Owners of CNC wood routers lose time changing tools by hand. They need a twelve-station carousel tool magazine that mounts on the gantry, brings a tool station under the spindle and then gets out of the way. Router builders buy it, 500 a year, and add their own servo, forks and controls.

These neighbours are fixed:
- Gantry pad, 400 x 150 mm, vertical, open beneath: four M8 threads at 120 x 57 mm.
- Servo, 750 W, 3 kg: 2.4 N m (7.2 peak), 3,000 rpm, rotor inertia 1.5 x 10⁻⁴ kg m², load inertia up to ten times that. Pilot 70 mm, four M5 on 90 mm, shaft 19 x 35 or 40 mm.
- Each fork: an M6-threaded pair of holes 22 mm apart, 62.5 mm inside the tool centre; a plain pair for M6, 18 mm apart, 9.5 mm further in. Holders stand 90 mm above the fork's seat.
- Supplies: 24 V DC and air at 6 bar. The controller needs a home signal and one at each end of travel.

The maker is a general machine shop with milling, turning, laser cutting, bending and welding, and suppliers of castings, extrusions, mouldings, gears and catalogue motion parts.

| Item | Target or limit |
|---|---|
| Payload | 12 tools of 1.5 kg on a 360 mm circle |
| Travel | At least 180 mm, within 1 s each way |
| Half turn | Within 2 s |
| Rotary play at a tool | At most 0.5 mm |
| Space swept, bare* | 850 mm along the gantry, 300 from the pad, 320 high |
| Mass, bare* | At most 20 kg |
| Adjustment along the gantry | At least 25 mm |
| Duty | 250 changes a day for 5 years, in wood dust |
| Selling price | About 900 dollars |

*Without servo, forks, tools and leads.

# The design

**What the tools ask of the servo**

Twelve tools weigh 18 x 9.81 = 177 N. With six of them on one side, the disc is tilted by 10 N m. At a radius of 180 mm they have an inertia of 18 x 0.18² = 0.58 kg m², about 0.60 with a disc.

A half turn in 2 s needs 3.1 rad/s², so only 1.9 N m. Torque is not the difficulty; inertia is. The servo tolerates 0.0015 kg m² at its shaft, and 0.60 / 0.0015 = 400, so the reduction must be at least 20:1.

**Straight travel, with a stop at each end**

A swinging arm would need few guides. Within 300 mm of depth, a disc of 125 mm radius leaves an arm of 175 mm at most. Moving 180 mm then turns the arm through 62 degrees, and the disc must turn back before a fork can meet the spindle. A straight slide keeps the fork's direction.

The slide needs only two positions. A ball screw would add a second motor, a drive and a dust cover, which the price does not allow. An air cylinder stops on its own end caps. I take a standard 200 mm stroke and a 32 mm bore with a 12 mm rod. At 6 bar it pushes with 804 mm² x 0.6 = 483 N and pulls with 691 x 0.6 = 415 N. The moving mass, with tools and servo, is about 33 kg, so even the pull gives 12.6 m/s² before friction.

**The barrel travels and the rod stays**

A barrel fixed to the gantry would have to lie clear of the carriage plate. That plate is 130 mm long and sweeps 330 mm; with a 293 mm cylinder beside it, the fixed part passes 620 mm, and the pad has 400. So the barrel rides on the carriage and the rod is anchored to the beam. The beam is then 330 x 130 mm. The price is that two air tubes and the switch leads move.

**Two rails with the cylinder between them**

Tools, disc, reducer and servo weigh about 280 N and hang 125 mm from the rail seats, which makes 35 N m. One rail would take this across its 23 mm width, and would leave the cylinder above or below it. Two size 25 rails, 100 mm apart, turn it into a pair of 350 N forces. The 45 mm cylinder fits in the 77 mm between them, so its thrust acts midway.

One block on each rail is enough, though the weight hangs 83.5 mm to one side of the blocks and they must take its 23 N m within their own length. The thrust acts 95 mm behind the disc's axis, so a hard start adds up to 483 x 0.095 = 46 N m. It also acts 199 mm above the disc, which adds at most 96. Shared by two blocks, these 165 N m put 82.5 / 0.029 = 2.8 kN on each half of a block. With 6 kN on a block rated 26.5 kN, the life is (26.5 / 6)³ x 50 = 4,300 km, against 250 x 365 x 5 x 0.4 m = 183 km of duty. The blocks have end seals against dust, but the rails' screw holes also need caps, which aren't in the model yet.

**Turning the disc**

A 4:1 belt leaves 0.60 / 16 = 0.038 kg m² at the servo, 25 times too much. Cutting our own planetary gears means hobbing, hardening and grinding for 500 units a year. I buy a sealed 25:1 reducer. The servo then sees 0.60 / 625 = 0.00096 kg m². At an assumed efficiency of 0.94 the disc gets 2.4 x 25 x 0.94 = 56 N m, against a rating of 130.

The holders stand 90 mm tall and swing under the gantry, so the carriage must sit high. The reducer has a long nose that passes through the shelf, and a flange that lies on top. The shelf's underside is 105 mm above the disc, and the hanging weight presses the flange onto its seat.

The hub has a 22 mm bore with a 6 mm key. On the key's 34 mm straight flank, 2.5 mm high, 56 N m gives 60 MPa. At the servo's peak, 169 N m gives 181 MPa, and 191.5 N m in braking 205, below the 240 MPa yield of 6061-T6. An M8 end screw draws the hub against the shaft's shoulder.

**Three plates make the bracket**

A casting needs a pattern and still needs the same faces machined. A weldment must be machined after it has warped. Three flat 6061 pieces need only milling and drilling: a 19 mm shelf, a 19 mm upright plate and a 22 mm gusset. Three dowels place them, two of them in slots, so that the dowels do not fight each other or the seating faces.

Screws alone do not square the disc to the rails. An M6 in a 6.6 mm hole has 0.3 mm of play at 24.7 mm from the middle of a block's pattern, or 1.2 mm in 100. Two ledges on the upright plate therefore rest on the lower block's ground edge.

**Other made pieces**

The beam is a 6063 extrusion, because its long outline and the relief behind it come with the section. Rail seats, slots and threads are then milled in one set-up. The disc is a laser-cut blank, turned on both sides. The hub is turned and broached. The switch bracket is bent from 2.5 mm S355 sheet.

**Signals, air and leads**

Two reed switches on the barrel report the ends of travel. An M12 inductive switch, which dust does not blind, finds home from one raised screw on the disc. Throttle valves at both ports set the speed. There is no cable chain: the leads are shipped coiled, and the installer forms a loop for the stroke.

When air returns to an empty cylinder, the throttles cannot brake the first stroke, and 33 kg with twelve cutters may strike a hand. A lockable slow-start valve that also vents the cylinder is therefore packed with the unit, and it adds to the price. The installer puts it in the air line ahead of the router's 5/2 valve and sets it so that the first stroke takes at least 4 s, or 50 mm/s. This is to be tested with all tools on.

**Assembly and service**

1. Rails, anchor and blocks go on the beam. The upright plate is held down on the ground edge while it is screwed on.
2. Shelf and gusset follow. The gusset's rear screws go in through two 15 mm holes in the beam.
3. The cylinder slides in from the end, and its reed switches go on after its mount is fastened.
4. The reducer is lowered in whole. Then come the home switch, the hub and the disc.

The disc comes off downwards with six screws. The servo's clamp screw is reached through a plugged hole.

**Check against the brief**

- Payload and stations: 12 places. The hub hangs on an end screw pulled to 11 kN, far above the 200 N of tools, hub and disc; the supplier must confirm the long nose's bearings for 10 N m of tilt and, in a hard start, 20 x 483 / 33 = 293 N sideways.
- Travel: met, 200 mm against 180. Time: to be tested. At 300 mm/s the stroke takes 0.67 s plus cushioning, and each cushion must absorb 33 x 0.3² / 2 = 1.5 J.
- Half turn: met by calculation, with the servo peaking at 750 rpm.
- Play: the reducer's 8 arcmin gives 0.42 mm at 180 mm. The 0.08 mm left allows 0.005 mm of slack at the key, less than a common fit. The keyway must be fitted to its key, and the play is to be tested.
- Space: met. The carriage is 553 mm long and sweeps 753 of 850; depth is 263 of 300 and height 288 of 320.
- Mass: met, 16.3 kg of 20. Bought units make up 9.53 kg, made pieces 6.33 and screws 0.42.
- Adjustment: met, 32 mm against 25.
- Fixed neighbours: met. The slots, fork holes and motor face match, the holders pass 15 mm below the shelf, and three switches give the signals.
- Duty: met for the guides by calculation, once the rails' screw holes are capped; the lives of the reducer, the cylinder and the moving leads are to be confirmed.
- Price: not costed. The air drive, bought reducer and flat plates serve it, but the reducer must be bought well in lots.

Weak spots still open:
- Without air, nothing holds the carriage, so a hand or a moving gantry can shift it. The cylinder needs a rod lock.
- The servo's peak of 169 N m exceeds the reducer's rating of 130. The instructions therefore limit the drive to 4.8 N m, which gives 4.8 x 25 x 0.94 = 113 N m in driving and 4.8 x 25 / 0.94 = 128 in braking. At an efficiency of 0.92 braking would reach 130, so the supplier must confirm the 0.94 or the limit must fall. A drive left without this limit can still overload the reducer; builders have yet to agree to set it.
- The beam's slot ledges bear 157 MPa at 18 N m, barely under the 160 MPa yield of 6063-T6, so the M8 screws must not be tightened further. Longer washers must spread the load.
- Some counterbores in the upright plate leave walls of only 1 mm; the plate should be 2 mm taller, and its channel 34 mm wide, so that it opens into the two counterbores beside it.
- The gusset's rear screws cannot be reached once the unit is on the gantry, so thread lock must be specified for them.
- The cylinder's side overlaps the heads of two gantry screws by 0.5 mm, so these screws and their washers should be in their slots before it is fitted. The assembly order still lacks this step.

design.py (build123d, millimetres) builds the pieces and their assembly, and ends with product, the parts list, where each made piece names the folder of its shop programs. Part 1 of 2:

FILE: design.py
"""Twelve-station carousel tool magazine for a CNC router: an air slide carries a bought 25:1 planetary reducer, from which the tool disc hangs."""

import math

from build123d import *


# ---------------------------------------------------------------- shop standards
EDGE = 0.5  # chamfer and lead-in of turned edges and bores, and of the beam
BREAK = 0.3  # on milled edges that a hand meets
FIT = 0.04  # taken off a spigot
PRESS = 0.02  # taken off a hole that grips a bought pin
PITCH = {4: 0.7, 5: 0.8, 6: 1, 8: 1.25}
TAP_DRILL = {4: 3.3, 5: 4.2, 6: 5, 8: 6.8}
THREAD_DEPTH = {4: 10, 5: 13, 6: 14, 8: 17}  # of blind threads
DRILL_DEPTH = {4: 12.5, 5: 15.5, 6: 17, 8: 21}
CLEARANCE = {4: 4.5, 5: 5.5, 6: 6.6, 8: 9, 10: 11}
COUNTERBORE = {5: 10, 6: 11}
SINK = {5: 5.5, 6: 6.5}  # depth of a counterbore
SCREW_HEAD = {4: (7, 3), 5: (8.5, 4), 6: (10, 5), 8: (13, 6)}  # ISO 4762: head, key

# ---------------------------------------------------------------- pose
DISC_ANGLE = -5.5  # first station from +x
STROKE = 200
EXTENDED = 70  # how far the rod is out
CLAMP_ANGLE = 150  # slit of the clamp ring

# ---------------------------------------------------------------- disc and hub
DISC_D, DISC_T = 250, 15
DISC_RECESS_D, DISC_RECESS_H = 200, 7.5  # lightens the underside and takes the screw heads
STATIONS = 12
FORK_OUTER, FORK_OUTER_GAP = 117.5, 22  # two clearance holes for each tool fork
FORK_INNER, FORK_INNER_GAP = 108, 18  # and two M6
MARK_D, MARK_R, MARK_ANGLE = 3, 117, -107  # witness dimple between two stations
TARGET_R, TARGET_ANGLE, TARGET_STAND = 65, -165, 18  # home screw
HUB_D, HUB_H = 90, 49
HUB_SPIGOT_D, HUB_SPIGOT_H = 40, 5
HUB_CIRCLE, HUB_SCREWS = 65, 6
HUB_RECESS_D, HUB_RECESS_H = 33, 4
HUB_WASHER_D, HUB_WASHER_T = 30, 8
HUB_GAP = 1  # under the seal cap
KEY_W, KEY_H, KEY_L, KEY_IN_SHAFT, KEY_IN_HUB = 6, 6, 40, 3.5, 2.8  # DIN 6885 A, on the reducer's shaft

# ---------------------------------------------------------------- planetary reducer: frame 90, two stages, long flanged nose
RATIO = 25
BODY_D = 90  # also the pilot that enters the shelf
CAP_H, HOUSING_H, BODY_H, INPUT_H, FLANGE_H = 14, 73, 79, 28, 29  # from seam to seam
FOOT_D, FOOT_T, FOOT_CIRCLE = 120, 13, 106
FOOT_WASHER_D, FOOT_WASHER_BORE, FOOT_WASHER_T = 12, 6.4, 1.6  # ISO 7089
TIE_CIRCLE, TIE_SINK = 74, 17  # four M5 hold the motor flange on
TIE_L = 50
CORNER_D, CONE_H = 118, 15  # the motor flange's turned corners and underside
MOTOR_PILOT_D, MOTOR_PILOT_H, MOTOR_CIRCLE = 70, 10, 90  # face of an 80 mm servo motor, four M5
MOTOR_SHAFT_D, MOTOR_SHAFT_ROOM = 19, 42  # its shaft, 19 x 35 or 19 x 40
THROAT_D = 60
PRY_W, PRY_DEPTH, PRY_X, PRY_Y = 8, 3, 19, 38  # notches to lever the motor off
PLUG_D, PLUG_HEAD_D, PLUG_HEAD_T = 13, 17.5, 0.8
PLUG_L = 6
CLAMP_D, CLAMP_H, CLAMP_SCREW_X, SLIT_W = 46, 13, 15, 1.5
CLAMP_SEAT_Y, CLAMP_GAP, COLLET_D, INPUT_FLOOR = 12, 2, 22, 4
SHAFT_D, SHAFT_L, SHAFT_FIT, SHOULDER_D = 22, 44, 0.02, 28  # the frame's keyed output shaft, with an M8 end hole
SHAFT_PLAY = 0.2  # round both shafts, and between their inner ends
NOSE_H, CASE_H = CAP_H + HOUSING_H, BODY_H + INPUT_H + FLANGE_H
CAP_Z = DISC_T + HUB_H + HUB_GAP
BODY_Z = CAP_Z + NOSE_H
TOP_Z = BODY_Z + CASE_H
CLAMP_Z = TOP_Z - FLANGE_H + CLAMP_GAP
INPUT_HUB_Z = TOP_Z - MOTOR_SHAFT_ROOM - INPUT_FLOOR
SHAFT_Z = DISC_T + HUB_H - SHAFT_L

# ---------------------------------------------------------------- bracket
PLATE_T = 19
SHELF_LEFT, SHELF_RIGHT, SHELF_FRONT, SHELF_BACK, SHELF_R = -60, 125, -65, 85, 15
SHELF_TOP = BODY_Z - FOOT_T
SHELF_Z = SHELF_TOP - PLATE_T
TIE_HOLE = (97.5, -19)  # M5, left empty; the installer may clip the home lead here
UPRIGHT_LEFT, UPRIGHT_H = -5, 149
UPRIGHT_Y = SHELF_BACK - PLATE_T
UPRIGHT_SCREWS_X, UPRIGHT_DOWELS_X = (20, 50, 116), (5, 83.5)
CHANNEL_W, CHANNEL_DEPTH = 25, 5  # clears the rod's joint and anchor
LEDGE_L, LEDGE_W, LEDGE_H = 15, 8, 3  # two ledges rest on the lower block's ground edge, and so square the disc's axis to the rails
GUSSET_X, GUSSET_T, GUSSET_FRONT, GUSSET_H, GUSSET_TOE = 83.5, 22, -63, 112, 48
GUSSET_SCREWS_Y, GUSSET_DOWEL_Y, GUSSET_SCREWS_Z = (-36, 30), -52, (56, 94)  # the last two lie between the blocks
# The dowels stand on the floors of their holes in the shelf. The upright plate takes them in a hole and a slot; the gusset,
# which seats on both plates, takes one in a slot that fixes it sideways only.
DOWEL_D, DOWEL_L, DOWEL_SEAT, DOWEL_HOLE, DOWEL_SLOT = 6, 24, 14, 12, 3
DOWEL_SLIP_D = DOWEL_D + 0.03

# ---------------------------------------------------------------- beam and guides: ISO 12090 size 25
RAIL_L, RAIL_W, RAIL_H, RAIL_WAIST, RAIL_BEVEL = 320, 23, 22, 16.6, 1.8
RAIL_PITCH, RAIL_SCREWS, RAIL_HOLE, RAIL_SINK = 60, 6, 7, 9
RAIL_GAUGE = 100
BLOCK_X, BLOCK_L, BLOCK_W, BLOCK_H, BLOCK_GAP = 83.5, 58, 48, 40, 5.5
BLOCK_HOLES, BLOCK_THREAD, BLOCK_PLAY = 35, 8, 0.15
BLOCK_SINK = 6  # flush heads keep the screws 1 off the floor of the blocks' threads
RETURN_CAP_L, END_SEAL_L, WIPER_SCREW_Y, WIPER_SCREW_Z, WIPER_SCREW_L = 10, 2.5, 18.5, 19, 16
BLOCK_END = BLOCK_L / 2 + RETURN_CAP_L + END_SEAL_L
NIPPLE_Z, NIPPLE_THREAD_L = 33.5, 7
BEAM_X, BEAM_Z, BEAM_L, BEAM_H, BEAM_T = 110, 214, 330, 130, 16
SEAT_W, SEAT_DEPTH = 23.1, 3
BEAM_RELIEF_W, BEAM_RELIEF_H = 36, 4  # the beam bears on two strips
SLOT_PITCH_X, SLOT_PITCH_Z, SLOT_TRAVEL = 120, 57, 32  # M8 to the router
SLOT_W, SLOT_SEAT_W, SLOT_SINK = 8.5, 17, 10  # sinks an ISO 4762 head on an ISO 7089 washer; at 18 N m the ledges bear 157 MPa
ACCESS_D = 15  # passes the gusset's screws and their driver
RAIL_Y = SHELF_BACK + BLOCK_H
BEAM_Y = RAIL_Y - SEAT_DEPTH

# ---------------------------------------------------------------- cylinder 32 x 200 and what it carries
CYLINDER_Y, CYLINDER_L, CYLINDER_W, END_CAP_L = 95, 93 + STROKE, 45, 27.5
CYLINDER_BORE, BARREL_D, LOBE_R, CYLINDER_HOLES, CYLINDER_THREAD = 32, 37, 6, 33, 9.5
BOSS_D, BOSS_L, CAP_SPIGOT_L, CUSHION_D, CUSHION_L = 28, 15, 5, 16, 12
ROD_D, ROD_OUT, ROD_THREAD, ROD_PITCH, ROD_THREAD_L, ROD_NECK = 12, 47, 10, 1.25, 22, 8
PISTON_L = CYLINDER_L - 2 * (END_CAP_L + CAP_SPIGOT_L) - STROKE
ROD_L = ROD_OUT + END_CAP_L + CAP_SPIGOT_L + STROKE
PISTON_CORE_D, PISTON_RING_W, PISTON_RING_AT, MAGNET_W, PISTON_NUT_T = 24, 4, 3, 5, 6
ROD_BUSH_D, ROD_BUSH_L, ROD_SEAL_D, ROD_SEAL_W, CUSHION_SEAL_W = 14, 12, 20, 5, 3
PORT_D, PORT_PITCH, PORT_DEPTH, PORT_UP, PORT_IN = 9.73, 0.907, 8, 6, 15.5  # G1/8
NEEDLE_D, NEEDLE_L, NEEDLE_DOWN = 5, 10, 7  # cushion needles
VALVE_THREAD_L, VALVE_HEX_H, VALVE_BODY_D, VALVE_BODY_H, VALVE_STEM_D = 6, 3.5, 14, 14, 9
VALVE_SOCKET_D, VALVE_SOCKET_L, TUBE_D = 13, 21, 6
SWITCH_L, SWITCH_W, SWITCH_H, SWITCH_AT = 28, 13, 8, (48, 249)
CLIP_W, CLIP_T = 12, 1.5
MOUNT_H, MOUNT_W, MOUNT_T, MOUNT_HOLES, MOUNT_BORE = 72, 47, 10, 58, 28.2
MOUNT_RELIEF, MOUNT_LAND_Y = 2, CYLINDER_Y - SHELF_BACK  # behind the upright plate the mount stands clear of the blocks' wipers
CYLINDER_X = SHELF_RIGHT + MOUNT_T
JOINT_D, JOINT_L, JOINT_STUD_L, JOINT_GRIP = 24, 30, 22, 10  # floating joint
ANCHOR_X = CYLINDER_X - ROD_OUT - EXTENDED + JOINT_GRIP - JOINT_L
ANCHOR_W, ANCHOR_T, ANCHOR_H, ANCHOR_FOOT, ANCHOR_R, ANCHOR_SCREWS_X = 22, 12, 39, 40, 5.5, (14, 31)

# ---------------------------------------------------------------- home switch
SENSOR_X, SENSOR_Y, SENSOR_D, SENSOR_L, SENSOR_GAP = 64.5, -7, 12, 45, 1.5
SENSOR_Z = DISC_T + TARGET_STAND + 5 + SENSOR_GAP
SENSOR_NUT_AF, SENSOR_NUT_T, SENSOR_WASHER_D, SENSOR_WASHER_T, SENSOR_TAIL = 17, 4, 18.5, 1, 7
TAB_X, TAB_Z, TAB_L, TAB_W, TAB_T, TAB_BEND_R, TAB_CORNER = 50.5, 57, 43.5, 20, 2.5, 2, 1.5
TAB_TOP_W, TAB_FLARE = 48, (32, 50)  # the upper leg is wider
TAB_SCREWS_X, TAB_SCREWS_GAP = 22, 36  # a straight driver passes the lower leg on either side
TAB_H = SHELF_Z - TAB_Z
TAB_HOLES_X, TAB_HOLES_GAP, TAB_SENSOR_HOLE = 38.5, 10, 12.4
HOME_LEAD_D, SWITCH_LEAD_D = 3.5, 2.8


# ---------------------------------------------------------------- patterns and sections
def polar(r, angle):
    return r * math.cos(math.radians(angle)), r * math.sin(math.radians(angle))


def circle_of(d, count, start=0):
    return [polar(d / 2, start + 360 * k / count) for k in range(count)]


def pairs(radius, gap):
    """Two holes at each station, gap apart across its radius."""
    r, spread = math.hypot(radius, gap / 2), math.degrees(math.atan2(gap / 2, radius))
    return [polar(r, 360 * k / STATIONS + side * spread) for k in range(STATIONS) for side in (-1, 1)]


def corners(dx, dy):
    return [(i * dx / 2, j * dy / 2) for i, j in ((-1, -1), (1, -1), (1, 1), (-1, 1))]


def stepped(z, *steps):
    """(radius, z) corners of a turned contour that starts at z; each step is (diameter, the z at which it ends)."""
    points = []
    for d, end in steps:
        points += [(d / 2, z), (d / 2, end)]
        z = end
    return points


def half_section(outside, inside=None, edge=EDGE):
    """The closed half section of a turned piece, with a chamfer on every square outer corner."""
    loop = outside + (inside or [(0, outside[0][1]), (0, outside[-1][1])])[::-1]
    points = []
    for before, corner, after in zip(loop[-1:] + loop, loop, loop[1:] + loop):
        come, go = (Vector(corner) - Vector(before)).normalized(), (Vector(after) - Vector(corner)).normalized()
        cut = corner[0] > 0 and come.cross(go).Z > 0.9
        points += [(p.X, p.Y) for p in (Vector(corner) - come * edge, Vector(corner) + go * edge)] if cut else [corner]
    return points


FORK_OUTER_HOLES, FORK_INNER_HOLES = pairs(FORK_OUTER, FORK_OUTER_GAP), pairs(FORK_INNER, FORK_INNER_GAP)
TIE_HOLES = circle_of(TIE_CIRCLE, 4)
FOOT_HOLES, MOTOR_HOLES = circle_of(FOOT_CIRCLE, 4), circle_of(MOTOR_CIRCLE, 4, 45)
HUB_HOLES = circle_of(HUB_CIRCLE, HUB_SCREWS)
RAIL_LINES = (RAIL_GAUGE / 2, -RAIL_GAUGE / 2)
RAIL_HOLES_X = [RAIL_PITCH * (k - (RAIL_SCREWS - 1) / 2) for k in range(RAIL_SCREWS)]
BEAM_RAIL_HOLES = [(x, y) for y in RAIL_LINES for x in RAIL_HOLES_X]
BEAM_ANCHOR_HOLES = [(ANCHOR_X + x - BEAM_X, 0) for x in ANCHOR_SCREWS_X]
BEAM_SLOTS = corners(SLOT_PITCH_X, SLOT_PITCH_Z)
BEAM_RELIEF = [(BEAM_RELIEF_W / 2, BEAM_RELIEF_H), (BEAM_RELIEF_W / 2, EDGE), (BEAM_RELIEF_W / 2 + EDGE, 0)]  # half of its section
BEAM_ACCESS_HOLES = [(GUSSET_X - BEAM_X, SHELF_TOP + z - BEAM_Z) for z in GUSSET_SCREWS_Z]
SHELF_SCREWS = [(x, UPRIGHT_Y + PLATE_T / 2) for x in UPRIGHT_SCREWS_X] + [(GUSSET_X, y) for y in GUSSET_SCREWS_Y]
SHELF_DOWELS = [(x, UPRIGHT_Y + PLATE_T / 2) for x in UPRIGHT_DOWELS_X] + [(GUSSET_X, GUSSET_DOWEL_Y)]
GUSSET_SHAPE = [(GUSSET_FRONT, 0), (UPRIGHT_Y, 0), (UPRIGHT_Y, GUSSET_H), (GUSSET_FRONT, GUSSET_TOE)]
TAB_HOLES = [(TAB_HOLES_X, side * TAB_HOLES_GAP / 2) for side in (-1, 1)]
TAB_SCREWS = [(TAB_SCREWS_X, side * TAB_SCREWS_GAP / 2) for side in (-1, 1)]
SHELF_TAB_HOLES = [(TAB_X + x, SENSOR_Y + y) for x, y in TAB_SCREWS]
ROD_LINE = BEAM_Z - SHELF_TOP  # above the upright plate's lower edge
UPRIGHT_BLOCK_HOLES = [(BLOCK_X + x, ROD_LINE + line + y) for line in RAIL_LINES for x, y in corners(BLOCK_HOLES, BLOCK_HOLES)]
UPRIGHT_LEDGES = [(BLOCK_X + side * (BLOCK_L - LEDGE_L) / 2, ROD_LINE + RAIL_LINES[1] + (BLOCK_W + LEDGE_W) / 2) for side in (-1, 1)]
UPRIGHT_GUSSET_HOLES = [(GUSSET_X, z) for z in GUSSET_SCREWS_Z]
UPRIGHT_DOWEL_SLOT, UPRIGHT_DOWEL_HOLE = [(x, 0, PLATE_T / 2) for x in UPRIGHT_DOWELS_X]
UPRIGHT_MOUNT_HOLES = [(SHELF_RIGHT, ROD_LINE + side * MOUNT_HOLES / 2, SHELF_BACK - CYLINDER_Y + CYLINDER_HOLES / 2) for side in (-1, 1)]
WIPER_SCREWS = [(BLOCK_END, side * WIPER_SCREW_Y, WIPER_SCREW_Z) for side in (-1, 1)]
CYLINDER_SCREWS, MOUNT_EARS = corners(CYLINDER_HOLES, CYLINDER_HOLES), corners(MOUNT_HOLES, CYLINDER_HOLES)
PLUG_AT = (-CLAMP_SCREW_X, -BODY_D / 2, CLAMP_Z + CLAMP_H / 2 - BODY_Z)

DISC_SECTION = half_section(stepped(0, (DISC_D, DISC_T)), stepped(0, (DISC_RECESS_D, DISC_RECESS_H), (HUB_SPIGOT_D, DISC_T)))
HUB_SECTION = half_section(
    stepped(-HUB_SPIGOT_H, (HUB_SPIGOT_D - FIT, 0), (HUB_D, HUB_H)),
    stepped(-HUB_SPIGOT_H, (HUB_RECESS_D, HUB_RECESS_H), (SHAFT_D, HUB_H)))
HUB_WASHER_SECTION = half_section(stepped(0, (HUB_WASHER_D, HUB_WASHER_T)), stepped(0, (CLEARANCE[8], HUB_WASHER_T)), 0.3)

# ---------------------------------------------------------------- features, called inside BuildPart
UP, DOWN, LEFT, RIGHT, FRONT, BACK = (0, 0, 1), (0, 0, -1), (-1, 0, 0), (1, 0, 0), (0, -1, 0), (0, 1, 0)
STANDING, HANGING = (Align.CENTER, Align.CENTER, Align.MIN), (Align.CENTER, Align.CENTER, Align.MAX)


def level(points, z):
    return [(x, y, z) for x, y in points]


def facing(points, out):
    """Places at the points, with z along out."""
    return [Plane(p, z_dir=out).location for p in points]


def outline(points, plane=Plane.XZ):
    with BuildSketch(plane, mode=Mode.PRIVATE) as sketch:
        with BuildLine():
            Polyline(*points, close=True)
        make_face()
    return sketch.sketch


def round_bar(d, z0, z1, mode=Mode.ADD):
    with Locations((0, 0, (z0 + z1) / 2)):
        Cylinder(d / 2, abs(z1 - z0), mode=mode)


def hexagon(flats, z0, z1, mode=Mode.ADD):
    with BuildSketch(Plane.XY.offset(z0), mode=Mode.PRIVATE) as sketch:
        RegularPolygon(flats / 2, 6, major_radius=False)
    extrude(sketch.sketch, z1 - z0, mode=mode)


def drilled(points, out, d, depth):
    with Locations(*facing(points, out)):
        Cylinder(d / 2, depth, align=HANGING, mode=Mode.SUBTRACT)


def tapped(points, out, m):
    """Blind threads, with the tap drill's hole beyond them."""
    drilled(points, out, m, THREAD_DEPTH[m])
    drilled(points, out, TAP_DRILL[m], DRILL_DEPTH[m])


def counterbored(points, out, m, through, sink=None):
    drilled(points, out, CLEARANCE[m], through)
    drilled(points, out, COUNTERBORE[m], sink or SINK[m])


def lead_in(points, out, d):
    with Locations(*facing(points, out)):
        Cone(d / 2 - 0.3, d / 2 + 0.3, 0.6, align=HANGING, mode=Mode.SUBTRACT)


def dowel_slot(point, out, along):
    with BuildSketch(Plane(point, along, out), mode=Mode.PRIVATE) as slot:
        SlotCenterToCenter(DOWEL_SLOT, DOWEL_SLIP_D)
    extrude(slot.sketch, -DOWEL_HOLE, mode=Mode.SUBTRACT)


# ---------------------------------------------------------------- made pieces: slide
def make_beam():
    """Lies on its machine face; y is up in the product."""
    with BuildPart() as beam:
        Box(BEAM_L, BEAM_H, BEAM_T, align=STANDING)
        chamfer(beam.edges().filter_by(Axis.X), EDGE)
        with Locations(*[(0, y, BEAM_T) for y in RAIL_LINES]):
            Box(BEAM_L, SEAT_W, SEAT_DEPTH, align=HANGING, mode=Mode.SUBTRACT)
        extrude(outline(BEAM_RELIEF + [(-y, z) for y, z in BEAM_RELIEF[::-1]], Plane.YZ), BEAM_L / 2, both=True, mode=Mode.SUBTRACT)
        chamfer(beam.faces().filter_by(Axis.X).edges(), EDGE)
        for width, depth in ((SLOT_W, BEAM_T), (SLOT_SEAT_W, SLOT_SINK)):
            with BuildSketch(Plane.XY.offset(BEAM_T)):
                with Locations(*BEAM_SLOTS):
                    SlotCenterToCenter(SLOT_TRAVEL, width)
            extrude(amount=-depth, mode=Mode.SUBTRACT)
        drilled(level(BEAM_RAIL_HOLES + BEAM_ANCHOR_HOLES, BEAM_T), UP, 6, BEAM_T)
        drilled(level(BEAM_ACCESS_HOLES, BEAM_T), UP, ACCESS_D, BEAM_T)
    return beam.part


def make_rod_anchor():
    """Stands on the beam; the floating joint bears on the face x = 0"""
    with BuildPart() as anchor:
        with BuildSketch(Plane.XZ) as side:
            Rectangle(ANCHOR_T, ANCHOR_H, align=(Align.MAX, Align.MIN))
            Rectangle(ANCHOR_FOOT, ANCHOR_T, align=(Align.MIN, Align.MIN))
            fillet(side.vertices().sort_by_distance((0, ANCHOR_T, 0))[0], ANCHOR_R)
        extrude(amount=ANCHOR_W / 2, both=True)
        counterbored([(x, 0, ANCHOR_T) for x in ANCHOR_SCREWS_X], UP, 6, ANCHOR_T)
        drilled([(-ANCHOR_T, 0, BEAM_Y - CYLINDER_Y)], LEFT, CLEARANCE[ROD_THREAD], ANCHOR_T)
    return anchor.part


def make_shelf():
    with BuildPart() as shelf:
        with BuildSketch() as plan:
            with Locations((SHELF_LEFT, SHELF_FRONT)):
                Rectangle(SHELF_RIGHT - SHELF_LEFT, SHELF_BACK - SHELF_FRONT, align=Align.MIN)
            fillet(plan.vertices().group_by(Axis.X)[0], SHELF_R)
            Circle(BODY_D / 2, mode=Mode.SUBTRACT)
        extrude(amount=PLATE_T)
        lead_in([(0, 0, PLATE_T)], UP, BODY_D)
        drilled(level(FOOT_HOLES, 0), DOWN, 6, PLATE_T)
        drilled(level([TIE_HOLE], 0), DOWN, 5, PLATE_T)
        drilled(level(SHELF_DOWELS, PLATE_T), UP, DOWEL_D - PRESS, DOWEL_SEAT)
        lead_in(level(SHELF_DOWELS, PLATE_T), UP, DOWEL_D)
        counterbored(level(SHELF_SCREWS, 0), DOWN, 6, PLATE_T)
        tapped(level(SHELF_TAB_HOLES, 0), DOWN, 4)
    return shelf.part


def make_upright_plate():
    """Lies on the face that meets the blocks; y is up in the product."""
    with BuildPart() as plate:
        with Locations((UPRIGHT_LEFT, 0, 0)):
            Box(SHELF_RIGHT - UPRIGHT_LEFT, UPRIGHT_H, PLATE_T, align=Align.MIN)
        with Locations((UPRIGHT_LEFT, ROD_LINE - CHANNEL_W / 2, 0)):
            Box(SHELF_RIGHT - UPRIGHT_LEFT, CHANNEL_W, CHANNEL_DEPTH, align=Align.MIN, mode=Mode.SUBTRACT)
        with Locations(*UPRIGHT_LEDGES):
            Box(LEDGE_L, LEDGE_W, LEDGE_H, align=HANGING)
        counterbored(level(UPRIGHT_BLOCK_HOLES, PLATE_T), UP, 6, PLATE_T, BLOCK_SINK)
        counterbored(level(UPRIGHT_GUSSET_HOLES, 0), DOWN, 6, PLATE_T)
        tapped([(x, 0, PLATE_T / 2) for x in UPRIGHT_SCREWS_X], FRONT, 6)
        drilled([UPRIGHT_DOWEL_HOLE], FRONT, DOWEL_SLIP_D, DOWEL_HOLE)
        lead_in([UPRIGHT_DOWEL_HOLE], FRONT, DOWEL_SLIP_D)
        dowel_slot(UPRIGHT_DOWEL_SLOT, FRONT, RIGHT)
        tapped(UPRIGHT_MOUNT_HOLES, RIGHT, 6)
    return plate.part


def make_gusset():
    with BuildPart() as gusset:
        extrude(outline(GUSSET_SHAPE, Plane.YZ), GUSSET_T / 2, both=True)
        tapped([(0, y, 0) for y in GUSSET_SCREWS_Y], DOWN, 6)
        dowel_slot((0, GUSSET_DOWEL_Y, 0), DOWN, BACK)
        tapped([(0, UPRIGHT_Y, z) for z in GUSSET_SCREWS_Z], BACK, 6)
    return gusset.part


def make_cylinder_mount():
    """Front flange to the pattern of a 32 bore cylinder, which sits on the face z = 0; x is up in the product."""
    with BuildPart() as mount:
        Box(MOUNT_H, MOUNT_W, MOUNT_T, align=HANGING)
        drilled([(0, 0, 0)], UP, MOUNT_BORE, MOUNT_T)
        lead_in([(0, 0, 0)], UP, MOUNT_BORE)
        counterbored(level(CYLINDER_SCREWS, -MOUNT_T), DOWN, 6, MOUNT_T)
        drilled(level(MOUNT_EARS, 0), UP, CLEARANCE[6], MOUNT_T)
        with Locations((0, MOUNT_LAND_Y, -MOUNT_T)):
            Box(MOUNT_H, MOUNT_W, MOUNT_RELIEF, align=(Align.CENTER, Align.MAX, Align.MIN), mode=Mode.SUBTRACT)
    return mount.part


def make_sensor_bracket():
    """A channel: the lower leg holds the switch and has two spare holes; the upper leg is screwed under the shelf"""
    with BuildPart() as bracket:
        with BuildSketch(Plane.XZ) as side:
            Rectangle(TAB_L, TAB_H, align=Align.MIN)
            with Locations((TAB_T, TAB_T)):
                Rectangle(TAB_L, TAB_H - 2 * TAB_T, align=Align.MIN, mode=Mode.SUBTRACT)
            fillet(side.vertices().group_by(Axis.X)[1], TAB_BEND_R)
            fillet(side.vertices().group_by(Axis.X)[0], TAB_BEND_R + TAB_T)
        extrude(amount=TAB_TOP_W / 2, both=True)
        half = [(TAB_W / 2, 0), (TAB_W / 2, TAB_FLARE[0]), (TAB_TOP_W / 2, TAB_FLARE[1]), (TAB_TOP_W / 2, TAB_H)]
        extrude(outline(half + [(-y, z) for y, z in half[::-1]], Plane.YZ), TAB_L, both=True, mode=Mode.INTERSECT)
        fillet(bracket.edges().filter_by(Axis.Z).group_by(Axis.X)[-1], TAB_CORNER)
        drilled(level(TAB_HOLES, 0), DOWN, CLEARANCE[4], TAB_T)
        drilled(level(TAB_SCREWS, TAB_H), UP, CLEARANCE[4], TAB_T)
        drilled([(SENSOR_X - TAB_X, 0, 0)], DOWN, TAB_SENSOR_HOLE, TAB_T)
    return bracket.part


# ---------------------------------------------------------------- made pieces: carousel
def make_hub():
    with BuildPart() as hub:
        revolve(outline(HUB_SECTION), Axis.Z)
        Box(SHAFT_D / 2 + KEY_IN_HUB, KEY_W, HUB_H, align=(Align.MIN, Align.CENTER, Align.MIN), mode=Mode.SUBTRACT)
        tapped(level(HUB_HOLES, 0), DOWN, 6)
    return hub.part


def make_hub_washer():
    with BuildPart() as washer:
        revolve(outline(HUB_WASHER_SECTION), Axis.Z)
    return washer.part


def make_tool_disc():
    with BuildPart() as disc:
        revolve(outline(DISC_SECTION), Axis.Z)
        drilled(level(FORK_OUTER_HOLES + HUB_HOLES, DISC_T), UP, CLEARANCE[6], DISC_T)
        drilled(level(FORK_INNER_HOLES, DISC_T), UP, 6, DISC_T)
        drilled([(*polar(TARGET_R, TARGET_ANGLE), DISC_T)], UP, 5, DISC_T)
        with Locations((*polar(MARK_R, MARK_ANGLE), DISC_T)):
            Cone(0, MARK_D / 2, MARK_D / 2, align=HANGING, mode=Mode.SUBTRACT)
    return disc.part


# ---------------------------------------------------------------- bought: fasteners and seals
def make_screw(m, length):
    head, key = SCREW_HEAD[m]
    with BuildPart() as screw:
        round_bar(head, 0, m)
        round_bar(m, -length, 0)
        rims = screw.edges().filter_by(GeomType.CIRCLE).sort_by(Axis.Z)
        chamfer([rims[0], rims[-1]], m / 10)
        hexagon(key, 0.45 * m, m, Mode.SUBTRACT)
    return screw.part


def make_nut(m, flats, height):
    with BuildPart() as nut:
        round_bar(1.16 * flats, 0, height)
        chamfer(nut.edges().filter_by(GeomType.CIRCLE), 0.06 * flats)
        hexagon(flats, 0, height, Mode.INTERSECT)
        Hole(m / 2)
    return nut.part


def make_ring(bore, d, width):
    """A washer, shim, bush or plain seal."""
    with BuildPart() as ring:
        round_bar(d, 0, width)
        Hole(bore / 2)
    return ring.part


def make_pin(d, length):
    with BuildPart() as pin:
        round_bar(d, 0, length)
        chamfer(pin.edges().filter_by(GeomType.CIRCLE), d / 10)
    return pin.part


# ---------------------------------------------------------------- bought: planetary reducer
def make_reducer_nose():
    """Holds the output bearings; its flange lies on the shelf, and the seal cap closes its lower end."""
    with BuildPart() as nose:
        revolve(outline(half_section(stepped(0, (BODY_D - 0.2, CAP_H)))), Axis.Z)
        revolve(outline(half_section(stepped(CAP_H, (BODY_D - FIT, NOSE_H - FOOT_T), (FOOT_D, NOSE_H)))), Axis.Z)
        round_bar(SHOULDER_D + SHAFT_PLAY, 0, NOSE_H, Mode.SUBTRACT)
        drilled(level(FOOT_HOLES, NOSE_H), UP, CLEARANCE[6], FOOT_T)
    return nose.part


def make_reducer_case():
    """Gear case, input housing and square motor flange, with a seam between each."""
    neck = BODY_H + INPUT_H
    with BuildPart() as case:
        revolve(outline(half_section(
            [(BODY_D / 2 - EDGE, neck), *stepped(neck + CONE_H, (CORNER_D, CASE_H))],
            stepped(neck, (THROAT_D, CASE_H - MOTOR_PILOT_H), (MOTOR_PILOT_D, CASE_H)), BREAK)), Axis.Z)
        with BuildPart(mode=Mode.INTERSECT) as square:
            Box(BODY_D, BODY_D, CASE_H, align=STANDING)
            chamfer(square.edges().group_by(Axis.Z)[-1], BREAK)
        revolve(outline(half_section(stepped(BODY_H, (BODY_D, neck)))), Axis.Z)
        revolve(outline(half_section(stepped(0, (BODY_D, BODY_H)), edge=BREAK)), Axis.Z)
        round_bar(SHOULDER_D + SHAFT_PLAY, 0, neck, Mode.SUBTRACT)
        drilled(level(TIE_HOLES, CASE_H), UP, COUNTERBORE[5], TIE_SINK)
        drilled(level(TIE_HOLES, CASE_H - TIE_SINK), UP, 5, TIE_L + 3)
        tapped(level(MOTOR_HOLES, CASE_H), UP, 5)
        with BuildSketch(Plane.XY.offset(CASE_H)):
            for side in (-1, 1):
                SlotCenterPoint((side * PRY_X, -side * BODY_D / 2), (side * PRY_X, -side * PRY_Y), PRY_W)
        extrude(amount=-PRY_DEPTH, mode=Mode.SUBTRACT)
        drilled([PLUG_AT], FRONT, PLUG_D, BODY_D / 2)
    return case.part


def make_reducer_output():
    """The keyed shaft, with the shoulder that the hub is drawn against"""
    with BuildPart() as shaft:
        revolve(outline(half_section(stepped(0, (SHAFT_D - SHAFT_FIT, SHAFT_L), (SHOULDER_D, INPUT_HUB_Z - SHAFT_PLAY - SHAFT_Z)))), Axis.Z)
        with BuildSketch(Plane.YZ.offset(SHAFT_D / 2)):
            with Locations((0, SHAFT_L / 2)):
                SlotOverall(KEY_L, KEY_W, rotation=90)
        extrude(amount=-KEY_IN_SHAFT, mode=Mode.SUBTRACT)
        tapped([(0, 0, 0)], DOWN, 8)
        lead_in([(0, 0, 0)], DOWN, 8)
    return shaft.part


def make_reducer_input():
    """The collet and slit clamp ring that grip the motor's shaft; the ring stands on z = 0."""
    with BuildPart() as hub:
        revolve(outline(half_section(stepped(INPUT_HUB_Z - CLAMP_Z, (SHOULDER_D, -CLAMP_GAP), (COLLET_D, CLAMP_H)), edge=BREAK)), Axis.Z)
        with Locations((0, 0, CLAMP_H)):
            for angle in (0, 90):
                Box(CLAMP_D, SLIT_W, CLAMP_H + CLAMP_GAP, rotation=(0, 0, angle), align=HANGING, mode=Mode.SUBTRACT)
        revolve(outline(half_section(stepped(0, (CLAMP_D, CLAMP_H)), stepped(0, (COLLET_D, CLAMP_H)))), Axis.Z)
        Box(CLAMP_D, SLIT_W, CLAMP_H, align=(Align.MIN, Align.CENTER, Align.MIN), mode=Mode.SUBTRACT)
        drilled([(0, 0, TOP_Z - CLAMP_Z)], UP, MOTOR_SHAFT_D, MOTOR_SHAFT_ROOM)
        lead_in([(0, 0, CLAMP_H)], UP, MOTOR_SHAFT_D)
        drilled([(CLAMP_SCREW_X, CLAMP_D / 2, CLAMP_H / 2)], BACK, COUNTERBORE[5], CLAMP_D / 2 - CLAMP_SEAT_Y)
        drilled([(CLAMP_SCREW_X, CLAMP_SEAT_Y, CLAMP_H / 2)], BACK, 5, CLAMP_D)
        drilled([(CLAMP_SCREW_X, CLAMP_SEAT_Y, CLAMP_H / 2)], BACK, CLEARANCE[5], CLAMP_SEAT_Y)
    return hub.part


def make_key():
    with BuildPart() as key:
        with BuildSketch():
            SlotOverall(KEY_L, KEY_W)
        extrude(amount=KEY_H)
        chamfer(key.faces().filter_by(Axis.Z).edges(), 0.3)
    return key.part


def make_access_plug():
    with BuildPart() as plug:
        round_bar(PLUG_HEAD_D, 0, PLUG_HEAD_T)
        round_bar(PLUG_D, -PLUG_L, 0)
        rims = plug.edges().filter_by(GeomType.CIRCLE).sort_by(Axis.Z)
        chamfer([rims[0], rims[-1]], EDGE)
        round_bar(PLUG_D - 2, -PLUG_L, -0.5, Mode.SUBTRACT)
    return plug.part


# ---------------------------------------------------------------- bought: profile rail and block
def rail_section(play=0):
    w, n, h = RAIL_W / 2 + play, RAIL_WAIST / 2 + play, RAIL_H
    half = [(w, -play), (w, 0.4 * h), (n, 0.52 * h), (n, 0.66 * h), (w, 0.8 * h), (w, h - RAIL_BEVEL + play), (w - RAIL_BEVEL, h + play)]
    return outline(half + [(-y, z) for y, z in half[::-1]], Plane.YZ)


def make_rail():
    with BuildPart() as rail:
        extrude(rail_section(), RAIL_L / 2, both=True)
        with Locations(*[(x, 0, RAIL_H) for x in RAIL_HOLES_X]):
            CounterBoreHole(RAIL_HOLE / 2, COUNTERBORE[6] / 2, RAIL_SINK)
    return rail.part


def make_runner_block():
    with BuildPart() as block:
        with Locations((0, 0, BLOCK_GAP)):
            Box(BLOCK_L, BLOCK_W, BLOCK_H - BLOCK_GAP, align=STANDING)
        chamfer(block.edges().filter_by(Axis.X), 0.8)
        with Locations(*[(0, side * BLOCK_W / 2, BLOCK_H - 9) for side in (-1, 1)]):
            Box(BLOCK_L, 1.2, 2, mode=Mode.SUBTRACT)  # relief under the ground reference edge
        extrude(rail_section(BLOCK_PLAY), BLOCK_L, both=True, mode=Mode.SUBTRACT)
        drilled(level(corners(BLOCK_HOLES, BLOCK_HOLES), BLOCK_H), UP, 6, BLOCK_THREAD)
        drilled([(BLOCK_L / 2, y, WIPER_SCREW_Z + z) for y, z in corners(2 * WIPER_SCREW_Y, 11)], RIGHT, 5, BLOCK_L)  # ball returns
        for end in (-1, 1):
            drilled([(end * x, y, z) for x, y, z in WIPER_SCREWS], (end, 0, 0), 3, WIPER_SCREW_L + 2)
    return block.part


def make_return_cap():
    with BuildPart() as cap:
        with Locations(((BLOCK_L + RETURN_CAP_L) / 2, 0, BLOCK_GAP)):
            Box(RETURN_CAP_L, BLOCK_W - 1, BLOCK_H - BLOCK_GAP - 1, align=STANDING)
        chamfer(cap.edges().filter_by(Axis.X), 1)
        extrude(rail_section(BLOCK_PLAY), BLOCK_L, both=True, mode=Mode.SUBTRACT)
        drilled(WIPER_SCREWS, RIGHT, 3.2, WIPER_SCREW_L)
        drilled([(BLOCK_END, 0, NIPPLE_Z)], RIGHT, 6, NIPPLE_THREAD_L + 2)
        for side in (-1, 1):  # side grease ports
            drilled([((BLOCK_L + RETURN_CAP_L) / 2, side * (BLOCK_W - 1) / 2, BLOCK_H - 7)], (0, side, 0), 3, 2)
    return cap.part


def make_end_seal():
    with BuildPart() as seal:
        with Locations((BLOCK_END - END_SEAL_L / 2, 0, BLOCK_GAP)):
            Box(END_SEAL_L, BLOCK_W - 1, BLOCK_H - BLOCK_GAP - 1, align=STANDING)
        chamfer(seal.edges().filter_by(Axis.X), 1)
        extrude(rail_section(BLOCK_PLAY), BLOCK_L, both=True, mode=Mode.SUBTRACT)
        with Locations(*facing(WIPER_SCREWS, RIGHT)):
            CounterSinkHole(1.6, 3.36, counter_sink_angle=90)
        drilled([(BLOCK_END, 0, NIPPLE_Z)], RIGHT, 6.2, END_SEAL_L)
    return seal.part


def make_wiper_screw():
    with BuildPart() as screw:
        Cone(1.5, 3.36, 1.86, align=HANGING)
        round_bar(3, -WIPER_SCREW_L, 0)
        chamfer(screw.edges().sort_by(Axis.Z)[0], 0.3)
        hexagon(2, -1.5, 0, Mode.SUBTRACT)
    return screw.part


def make_grease_nipple():
    with BuildPart() as nipple:
        round_bar(6, -NIPPLE_THREAD_L, 0)
        hexagon(8, 0, 4)
        revolve(outline([(0, 4), (3.2, 4), (2.3, 7), (3.25, 8.5), (3.25, 10), (2, 12), (0.8, 12), (0.8, 11), (0, 11)]), Axis.Z)
    return nipple.part


# ---------------------------------------------------------------- bought: cylinder; z runs from its front face to its rear, x is up, the ports face +y
def end_cap(way):
    """An end cap with its outer face on z = 0 and the barrel toward way."""
    inner = END_CAP_L + CAP_SPIGOT_L
    with BuildPart(mode=Mode.PRIVATE) as cap:
        with BuildSketch():
            RectangleRounded(CYLINDER_W, CYLINDER_W, 2.5)
        extrude(amount=way * END_CAP_L)
        round_bar(CYLINDER_BORE - 3, 0, way * inner)
        round_bar(CYLINDER_BORE, 0, way * (END_CAP_L + 1.5))
        round_bar(CYLINDER_BORE, way * (inner - 1.5), way * inner)
        round_bar(CUSHION_D + 2, way * 8, way * inner, Mode.SUBTRACT)
        round_bar(CUSHION_D + 6, way * (inner - 1 - CUSHION_SEAL_W), way * (inner - 1), Mode.SUBTRACT)
        drilled(level(CYLINDER_SCREWS, 0), (0, 0, -way), 6, CYLINDER_THREAD)
        drilled([(PORT_UP, CYLINDER_W / 2, way * PORT_IN)], BACK, PORT_D, PORT_DEPTH)
        drilled([(PORT_UP, CYLINDER_W / 2, way * PORT_IN)], BACK, 5, CYLINDER_W / 2)
        drilled([(-NEEDLE_DOWN, CYLINDER_W / 2, way * PORT_IN)], BACK, NEEDLE_D, NEEDLE_L + 1)
        drilled([(-NEEDLE_DOWN, CYLINDER_W / 2, way * PORT_IN)], BACK, 2, CYLINDER_W / 2)
        drilled([(-NEEDLE_DOWN, 10.5, way * inner)], (0, 0, way), 1.5, inner - PORT_IN)  # the cushion bleeds past the needle
    return cap.part


def make_front_cap():
    with BuildPart() as cap:
        add(end_cap(1))
        round_bar(BOSS_D, -BOSS_L, 0)
        chamfer(cap.edges().sort_by(Axis.Z)[0], 1)
        Hole(ROD_D / 2 + 0.3)
        round_bar(ROD_BUSH_D, -ROD_BUSH_L / 2, ROD_BUSH_L / 2, Mode.SUBTRACT)
        round_bar(ROD_SEAL_D, 2 - BOSS_L, 2 - BOSS_L + ROD_SEAL_W, Mode.SUBTRACT)
    return cap.part


def make_rear_cap():
    with BuildPart() as cap:
        add(end_cap(-1))
        round_bar(BOSS_D, -3, 0, Mode.SUBTRACT)
    return cap.part


def make_barrel():
    with BuildPart() as barrel:
        with BuildSketch() as section:
            Circle(BARREL_D / 2)
            for angle in (45, -45):
                SlotCenterToCenter(CYLINDER_HOLES * math.sqrt(2), 2 * LOBE_R, rotation=angle)
            fillet([v for v in section.vertices() if math.hypot(v.X, v.Y) < BARREL_D / 2 + 0.1 and abs(v.Y) > 1], 2)
            Circle(CYLINDER_BORE / 2, mode=Mode.SUBTRACT)
            with Locations(*CYLINDER_SCREWS):
                Circle(2.5, mode=Mode.SUBTRACT)
        extrude(amount=CYLINDER_L - 2 * END_CAP_L)
    return barrel.part


def make_piston_rod():
    """z = 0 at the piston's front face."""
    tip = -ROD_L
    with BuildPart() as rod:
        round_bar(ROD_THREAD, tip, tip + ROD_THREAD_L)
        chamfer(rod.edges().sort_by(Axis.Z)[0], 0.8)
        round_bar(ROD_D, tip + ROD_THREAD_L, -CUSHION_L)
        round_bar(ROD_NECK, -CUSHION_L, PISTON_L + CUSHION_L + PISTON_NUT_T + 1)
        with Locations(*[(side * ROD_THREAD, 0, tip + ROD_THREAD_L) for side in (-1, 1)]):
            Box(ROD_THREAD + 0.2, ROD_D, 6, align=STANDING, mode=Mode.SUBTRACT)  # spanner flats
    return rod.part


def make_piston_half():
    """With its cushion sleeve, a groove for the seal or wear ring, and half of the magnet's seat."""
    land = CYLINDER_BORE - 0.4
    with BuildPart() as half:
        revolve(outline(half_section(stepped(
            -CUSHION_L, (CUSHION_D, 0), (land, PISTON_RING_AT), (PISTON_CORE_D, PISTON_RING_AT + PISTON_RING_W),
            (land, (PISTON_L - MAGNET_W) / 2), (PISTON_CORE_D, PISTON_L / 2)), stepped(-CUSHION_L, (ROD_NECK, PISTON_L / 2)), 0.3)), Axis.Z)
    return half.part


def make_cap_o_ring():
    with BuildPart() as ring:
        Torus(CYLINDER_BORE / 2 - 0.75, 0.9)
    return ring.part


def make_cushion_needle():
    with BuildPart() as needle:
        round_bar(NEEDLE_D, -NEEDLE_L, -0.5)
        round_bar(1.4, -NEEDLE_L - 3, -NEEDLE_L)
        Box(NEEDLE_D, 0.8, 3, mode=Mode.SUBTRACT)
    return needle.part


def make_floating_joint():
    """The stud points to -z from the shoulder, the socket takes the rod; its ball is drawn rigid"""
    with BuildPart() as joint:
        round_bar(JOINT_D, 4, 19)
        chamfer(joint.edges().filter_by(GeomType.CIRCLE), 1.5)
        round_bar(ROD_THREAD, -JOINT_STUD_L, JOINT_L)
        chamfer(joint.edges().sort_by(Axis.Z)[0], 0.8)
        hexagon(17, 0, 4)
        round_bar(15, 19, JOINT_L)
        hexagon(17, 22, JOINT_L)
        drilled([(0, 0, JOINT_L)], UP, ROD_THREAD, JOINT_GRIP + 2)
    return joint.part


def make_valve_stem():
    top = VALVE_HEX_H + VALVE_BODY_H
    with BuildPart() as stem:
        round_bar(PORT_D, -VALVE_THREAD_L, 0)
        hexagon(12, 0, VALVE_HEX_H)
        round_bar(VALVE_STEM_D, VALVE_HEX_H, top)
        round_bar(11, top, top + 2.5)
        round_bar(4, top, top + 10)  # needle
        hexagon(8, top + 3.5, top + 6)  # its locknut
        round_bar(7, top + 8.5, top + 13.5)  # knob
        chamfer(stem.edges().sort_by(Axis.Z)[-1], EDGE)
        round_bar(5, -VALVE_THREAD_L, top - 4, Mode.SUBTRACT)
        drilled([(-VALVE_STEM_D, 0, top - VALVE_BODY_H / 2)], LEFT, 4, VALVE_STEM_D)
    return stem.part


def make_valve_body():
    """The swivel elbow; its push-in socket points to -x."""
    with BuildPart() as body:
        Cylinder(VALVE_BODY_D / 2, VALVE_BODY_H)
        fillet(body.edges().filter_by(GeomType.CIRCLE), 0.4)
        with Locations(*facing([(0, 0, 0)], LEFT)):
            round_bar(VALVE_SOCKET_D - 3, 0, VALVE_SOCKET_L)
            round_bar(VALVE_SOCKET_D, 7.5, VALVE_SOCKET_L - 2.5)
            round_bar(VALVE_SOCKET_D - 1, VALVE_SOCKET_L - 1.5, VALVE_SOCKET_L)  # release collar
        Hole(VALVE_STEM_D / 2)
        drilled([(-VALVE_SOCKET_L, 0, 0)], LEFT, TUBE_D, 14)
        drilled([(-VALVE_SOCKET_L, 0, 0)], LEFT, 4, VALVE_SOCKET_L)
    return body.part


def make_reed_switch():
    with BuildPart() as switch:
        Box(SWITCH_W, SWITCH_H + 1, SWITCH_L, align=(Align.CENTER, Align.MIN, Align.CENTER))
        chamfer(switch.edges().filter_by(Axis.Z), 0.8)
        with Locations((0, SWITCH_H, 0)):
            Box(SWITCH_W, SWITCH_H, CLIP_W, align=(Align.CENTER, Align.MIN, Align.CENTER), mode=Mode.SUBTRACT)  # the clip lies in this groove
        drilled([(0, SWITCH_H + 1, SWITCH_L / 2 - 4)], BACK, 3, 0.5)  # lamp
    return switch.part


def make_switch_clip():
    """Hooks round the barrel's two upper lobes and presses the switch onto the tube."""
    lobe, back = CYLINDER_HOLES / 2, BARREL_D / 2 + SWITCH_H
    with BuildPart() as clip:
        with BuildSketch(mode=Mode.PRIVATE) as held:
            with BuildLine():
                FilletPolyline((SWITCH_W / 2, back), (lobe + LOBE_R, lobe + LOBE_R - 1.5), (lobe + LOBE_R, -lobe - LOBE_R), (lobe - LOBE_R, -lobe - LOBE_R), (lobe - LOBE_R, 0), radius=LOBE_R - 0.05)
                Polyline((lobe - LOBE_R, 0), (-SWITCH_W, 0), (-SWITCH_W, back), (SWITCH_W / 2, back))
            make_face()
        with BuildSketch():
            add(held.sketch)
            offset(amount=CLIP_T)
            add(held.sketch, mode=Mode.SUBTRACT)
            with Locations((-SWITCH_W / 2, 0)):
                Rectangle(CYLINDER_W, 2 * CYLINDER_W, align=(Align.MAX, Align.CENTER), mode=Mode.SUBTRACT)
            with Locations((lobe - LOBE_R / 2, 1)):
                Rectangle(CYLINDER_W, CYLINDER_W, align=Align.MAX, mode=Mode.SUBTRACT)
        extrude(amount=CLIP_W / 2, both=True)
    return clip.part


def make_home_switch():
    with BuildPart() as switch:
        round_bar(SENSOR_D - 1.5, 0, 6)
        chamfer(switch.edges().sort_by(Axis.Z)[0], EDGE)
        round_bar(SENSOR_D, 6, SENSOR_L)
        round_bar(SENSOR_D - 2, SENSOR_L, SENSOR_L + 3)
        round_bar(HOME_LEAD_D + 2, SENSOR_L, SENSOR_L + SENSOR_TAIL)
    return switch.part


# ---------------------------------------------------------------- leads
def lead(d, finish, points):
    """A cable on the carriage that runs smoothly through the points."""
    spots, through = [Vector(p) for p in points], []
    for k, p in enumerate(spots):
        way = sum(((b - a).normalized() for a, b in zip(spots[max(k - 1, 0):k + 1], spots[max(k, 1):k + 2])), Vector())
        through.append(["carriage", [round(v, 1) for v in p], [round(v, 2) for v in way.normalized()]])
    return {"d": d, "finish": finish, "through": through}


def wound(x, pitch, turns, sag=0):
    """Turns of lead round the barrel, each up its front and over its top; a loose turn hangs below it by sag."""
    lobe, r = CYLINDER_HOLES / 2, LOBE_R + 2.5
    arc = lambda y, z, *angles: [(y * lobe + polar(r, a)[0], z * lobe + polar(r, a)[1]) for a in angles]
    turn = arc(-1, 1, 175, 135, 95) + arc(1, 1, 85, 45, 5) + [(lobe + r, 0)]
    if sag:
        turn += arc(1, -1, -5, -45) + [(6, -19 - 0.6 * sag), (-8, -25 - sag), (-23, -19 - 0.7 * sag), (-30, -12)]
    else:
        turn += arc(1, -1, -5, -45, -85) + arc(-1, -1, -95, -135, -175)
    return [(x + pitch * (n + k / len(turn)), CYLINDER_Y + y, BEAM_Z + z) for n in range(turns) for k, (y, z) in enumerate(turn)]


def hank(centre, along, across, shift, taper, turns):
    """Oval turns of spare lead, each a little beside the last and inside it."""
    laps = [k / 8 for k in range(8 * turns + 1)]
    oval = lambda a: Vector(across) * math.cos(a) - Vector(along) * math.sin(a)
    return [Vector(centre) + oval(math.tau * n) * (1 - taper * n) + Vector(shift) * n for n in laps]


def thread(male, d, pitch, start, end):
    return {"male": male, "d": d, "pitch": pitch, "from": start, "to": end}


def copies(name, last, first=1):
    return [f"{name}-{k}" for k in range(first, last + 1)]


def put(names, way=None, travel=None):
    step = {"put": [names] if isinstance(names, str) else names}
    return step | {"from": list(way), "travel": travel} if way else step


if __name__ == "__main__":
    on_beam = Plane((BEAM_X, BEAM_Y + BEAM_T, BEAM_Z), RIGHT, FRONT).location
    on_anchor = Plane((ANCHOR_X, BEAM_Y, BEAM_Z), RIGHT, FRONT).location
    on_upright = Plane((0, SHELF_BACK, SHELF_TOP), RIGHT, FRONT).location
    on_blocks = [Plane((BLOCK_X, RAIL_Y, BEAM_Z + z), RIGHT, FRONT).location for z in RAIL_LINES]
    on_cylinder = Plane((CYLINDER_X, CYLINDER_Y, BEAM_Z), UP, RIGHT).location
    on_piston = on_cylinder * Pos(0, 0, END_CAP_L + CAP_SPIGOT_L + STROKE - EXTENDED)

    on_joint = Plane((ANCHOR_X, CYLINDER_Y, BEAM_Z), UP, RIGHT).location
    on_ports = [on_cylinder * Plane((PORT_UP, CYLINDER_W / 2, z), RIGHT, BACK).location for z in (PORT_IN, CYLINDER_L - PORT_IN)]
    on_ends = [on_cylinder, on_cylinder * Pos(0, 0, CYLINDER_L) * Rot(180, 0, 0)]
    on_disc, over = Rot(0, 0, DISC_ANGLE), Rot(180, 0, 0)
    on_clamp = Pos(0, 0, CLAMP_Z) * Rot(0, 0, CLAMP_ANGLE)
    on_target = on_disc * Pos(*polar(TARGET_R, TARGET_ANGLE), DISC_T)
    on_tab = Pos(SENSOR_X, SENSOR_Y, TAB_Z) * Rot(0, 0, 90)

    m4x10, m5x20, housing_screw = make_screw(4, 10), make_screw(5, 20), make_screw(5, TIE_L)
    m6x12, m6x16, m6x20, m6x25, wiper_screw = make_screw(6, 12), make_screw(6, 16), make_screw(6, 20), make_screw(6, 25), make_wiper_screw()
    rail, block, return_cap, end_seal, nipple = make_rail(), make_runner_block(), make_return_cap(), make_end_seal(), make_grease_nipple()
    dowel, foot_washer = make_pin(DOWEL_D, DOWEL_L), make_ring(FOOT_WASHER_BORE, FOOT_WASHER_D, FOOT_WASHER_T)
    piston_half, o_ring, cushion_needle = make_piston_half(), make_cap_o_ring(), make_cushion_needle()
    piston_ring, cushion_seal = make_ring(PISTON_CORE_D, CYLINDER_BORE, PISTON_RING_W), make_ring(CUSHION_D, CUSHION_D + 6, CUSHION_SEAL_W)
    wear_ring = make_ring(PISTON_CORE_D, CYLINDER_BORE - 0.1, PISTON_RING_W)
    valve_stem, valve_body, reed_switch, switch_clip = make_valve_stem(), make_valve_body(), make_reed_switch(), make_switch_clip()
    sensor_nut = make_nut(SENSOR_D, SENSOR_NUT_AF, SENSOR_NUT_T)
    sensor_washer = make_ring(SENSOR_D + 0.2, SENSOR_WASHER_D, SENSOR_WASHER_T)

    assembly = Compound(children=[
        on_beam * make_beam(),  # Beam-1
        *[on_beam * Pos(0, y, BEAM_T - SEAT_DEPTH) * rail for y in RAIL_LINES],  # Profile rail
        *[on_beam * Pos(x, y, BEAM_T - SEAT_DEPTH + RAIL_H - RAIL_SINK) * m6x25 for x, y in BEAM_RAIL_HOLES],  # Rail screw
        on_anchor * make_rod_anchor(),  # Rod anchor-1
        *[on_anchor * Pos(x, 0, ANCHOR_T - SINK[6]) * m6x16 for x in ANCHOR_SCREWS_X],  # Anchor screw
        on_joint * make_floating_joint(),  # Floating joint-1
        on_joint * Pos(0, 0, JOINT_L) * make_nut(ROD_THREAD, 16, 5),  # Joint nut-1
        on_joint * Pos(0, 0, -ANCHOR_T) * over * make_nut(ROD_THREAD, 16, 8.4),  # Anchor nut-1
        on_piston * make_piston_rod(),  # Piston rod-1
        on_piston * piston_half,  # Piston front half-1
        on_piston * Pos(0, 0, PISTON_L) * over * piston_half,  # Piston rear half-1
        on_piston * Pos(0, 0, (PISTON_L - MAGNET_W) / 2) * make_ring(PISTON_CORE_D, CYLINDER_BORE - 1, MAGNET_W),  # Piston magnet-1
        on_piston * Pos(0, 0, PISTON_RING_AT) * piston_ring,  # Piston seal-1
        on_piston * Pos(0, 0, PISTON_L - PISTON_RING_AT) * over * wear_ring,  # Wear ring-1
        on_piston * Pos(0, 0, PISTON_L + CUSHION_L) * make_nut(ROD_NECK, 12, PISTON_NUT_T),  # Piston nut-1
        *[place * block for place in on_blocks],  # Runner block
        *[place * Rot(0, 0, a) * return_cap for place in on_blocks for a in (0, 180)],  # Return cap
        *[place * Rot(0, 0, a) * end_seal for place in on_blocks for a in (0, 180)],  # End wiper
        *[place * Rot(0, 0, a) * seat * wiper_screw for place in on_blocks for a in (0, 180) for seat in facing(WIPER_SCREWS, RIGHT)],  # Wiper screw
        *[place * Pos(BLOCK_END, 0, NIPPLE_Z) * Rot(0, 90, 0) * nipple for place in on_blocks],  # Grease nipple
        on_upright * make_upright_plate(),  # Upright plate-1
        *[on_upright * Pos(x, y, PLATE_T - BLOCK_SINK) * m6x20 for x, y in UPRIGHT_BLOCK_HOLES],  # Upright screw
        Pos(0, 0, SHELF_Z) * make_shelf(),  # Shelf-1
        Pos(GUSSET_X, 0, SHELF_TOP) * make_gusset(),  # Gusset-1
        *[Pos(x, y, SHELF_Z + SINK[6]) * over * m6x25 for x, y in SHELF_SCREWS],  # Bracket screw
        *[on_upright * Pos(x, y, SINK[6]) * over * m6x25 for x, y in UPRIGHT_GUSSET_HOLES],  # Bracket screw
        *[Pos(x, y, SHELF_TOP - DOWEL_SEAT) * dowel for x, y in SHELF_DOWELS],  # Dowel
        on_cylinder * make_cylinder_mount(),  # Cylinder mount-1
        *[on_cylinder * Pos(x, y, 0) * m6x20 for x, y in MOUNT_EARS if y > 0],  # Mount screw
        *[on_cylinder * Pos(x, y, SINK[6] - MOUNT_T) * over * m6x12 for x, y in CYLINDER_SCREWS],  # Cylinder screw
        on_cylinder * make_front_cap(),  # Cylinder front cap-1
        on_cylinder * Pos(0, 0, END_CAP_L) * make_barrel(),  # Cylinder barrel-1
        on_cylinder * Pos(0, 0, CYLINDER_L) * make_rear_cap(),  # Cylinder rear cap-1
        on_cylinder * Pos(0, 0, -ROD_BUSH_L / 2) * make_ring(ROD_D + 0.1, ROD_BUSH_D, ROD_BUSH_L),  # Rod bush-1
        on_cylinder * Pos(0, 0, 2 - BOSS_L) * make_ring(ROD_D, ROD_SEAL_D, ROD_SEAL_W),  # Rod seal-1
        *[place * Pos(0, 0, END_CAP_L + CAP_SPIGOT_L / 2) * o_ring for place in on_ends],  # Cap O-ring
        *[place * Pos(0, 0, END_CAP_L + CAP_SPIGOT_L - 1 - CUSHION_SEAL_W) * cushion_seal for place in on_ends],  # Cushion seal
        *[place * Pos(-PORT_UP - NEEDLE_DOWN, 0, 0) * cushion_needle for place in on_ports],  # Cushion needle
        *[place * valve_stem for place in on_ports],  # Speed valve stem
        *[place * Pos(0, 0, VALVE_HEX_H + VALVE_BODY_H / 2) * valve_body for place in on_ports],  # Speed valve elbow
        *[on_cylinder * Pos(0, BARREL_D / 2, z) * reed_switch for z in SWITCH_AT],  # Reed switch
        *[on_cylinder * Pos(0, 0, z) * switch_clip for z in SWITCH_AT],  # Switch clip
        Pos(0, 0, CAP_Z) * make_reducer_nose(),  # Reducer nose-1
        *[Pos(x, y, BODY_Z) * foot_washer for x, y in FOOT_HOLES],  # Foot washer
        *[Pos(x, y, BODY_Z + FOOT_WASHER_T) * m6x25 for x, y in FOOT_HOLES],  # Foot screw
        Pos(0, 0, BODY_Z) * make_reducer_case(),  # Reducer case-1
        *[Pos(x, y, TOP_Z - TIE_SINK) * housing_screw for x, y in TIE_HOLES],  # Housing screw
        Pos(0, 0, BODY_Z) * Pos(PLUG_AT) * Rot(90, 0, 0) * make_access_plug(),  # Access plug-1
        on_disc * Pos(0, 0, SHAFT_Z) * make_reducer_output(),  # Reducer output-1
        on_clamp * make_reducer_input(),  # Reducer input-1
        on_clamp * Pos(CLAMP_SCREW_X, CLAMP_SEAT_Y, CLAMP_H / 2) * Rot(-90, 0, 0) * m5x20,  # Clamp screw-1
        on_disc * Pos(SHAFT_D / 2 - KEY_IN_SHAFT, 0, SHAFT_Z + SHAFT_L / 2) * Rot(0, 90, 0) * make_key(),  # Key-1
        on_disc * Pos(0, 0, DISC_T) * make_hub(),  # Hub-1
        Pos(0, 0, DISC_T + HUB_RECESS_H - HUB_WASHER_T) * make_hub_washer(),  # Hub washer-1
        Pos(0, 0, DISC_T + HUB_RECESS_H - HUB_WASHER_T) * over * make_screw(8, 20),  # Hub screw, thread lock-1
        on_disc * make_tool_disc(),  # Tool disc-1
        *[on_disc * Pos(x, y, DISC_RECESS_H) * over * m6x20 for x, y in HUB_HOLES],  # Disc screw
        on_target * Pos(0, 0, TARGET_STAND) * make_screw(5, 25),  # Target screw-1
        on_target * make_nut(5, 8, 4.7),  # Target nut-1
        Pos(TAB_X, SENSOR_Y, TAB_Z) * make_sensor_bracket(),  # Sensor bracket-1
        *[Pos(x, y, SHELF_Z - TAB_T) * over * m4x10 for x, y in SHELF_TAB_HOLES],  # Tab screw
        Pos(SENSOR_X, SENSOR_Y, SENSOR_Z) * make_home_switch(),  # Home switch-1
        *[on_tab * Pos(0, 0, z) * sensor_washer for z in (TAB_T, -SENSOR_WASHER_T)],  # Switch washer
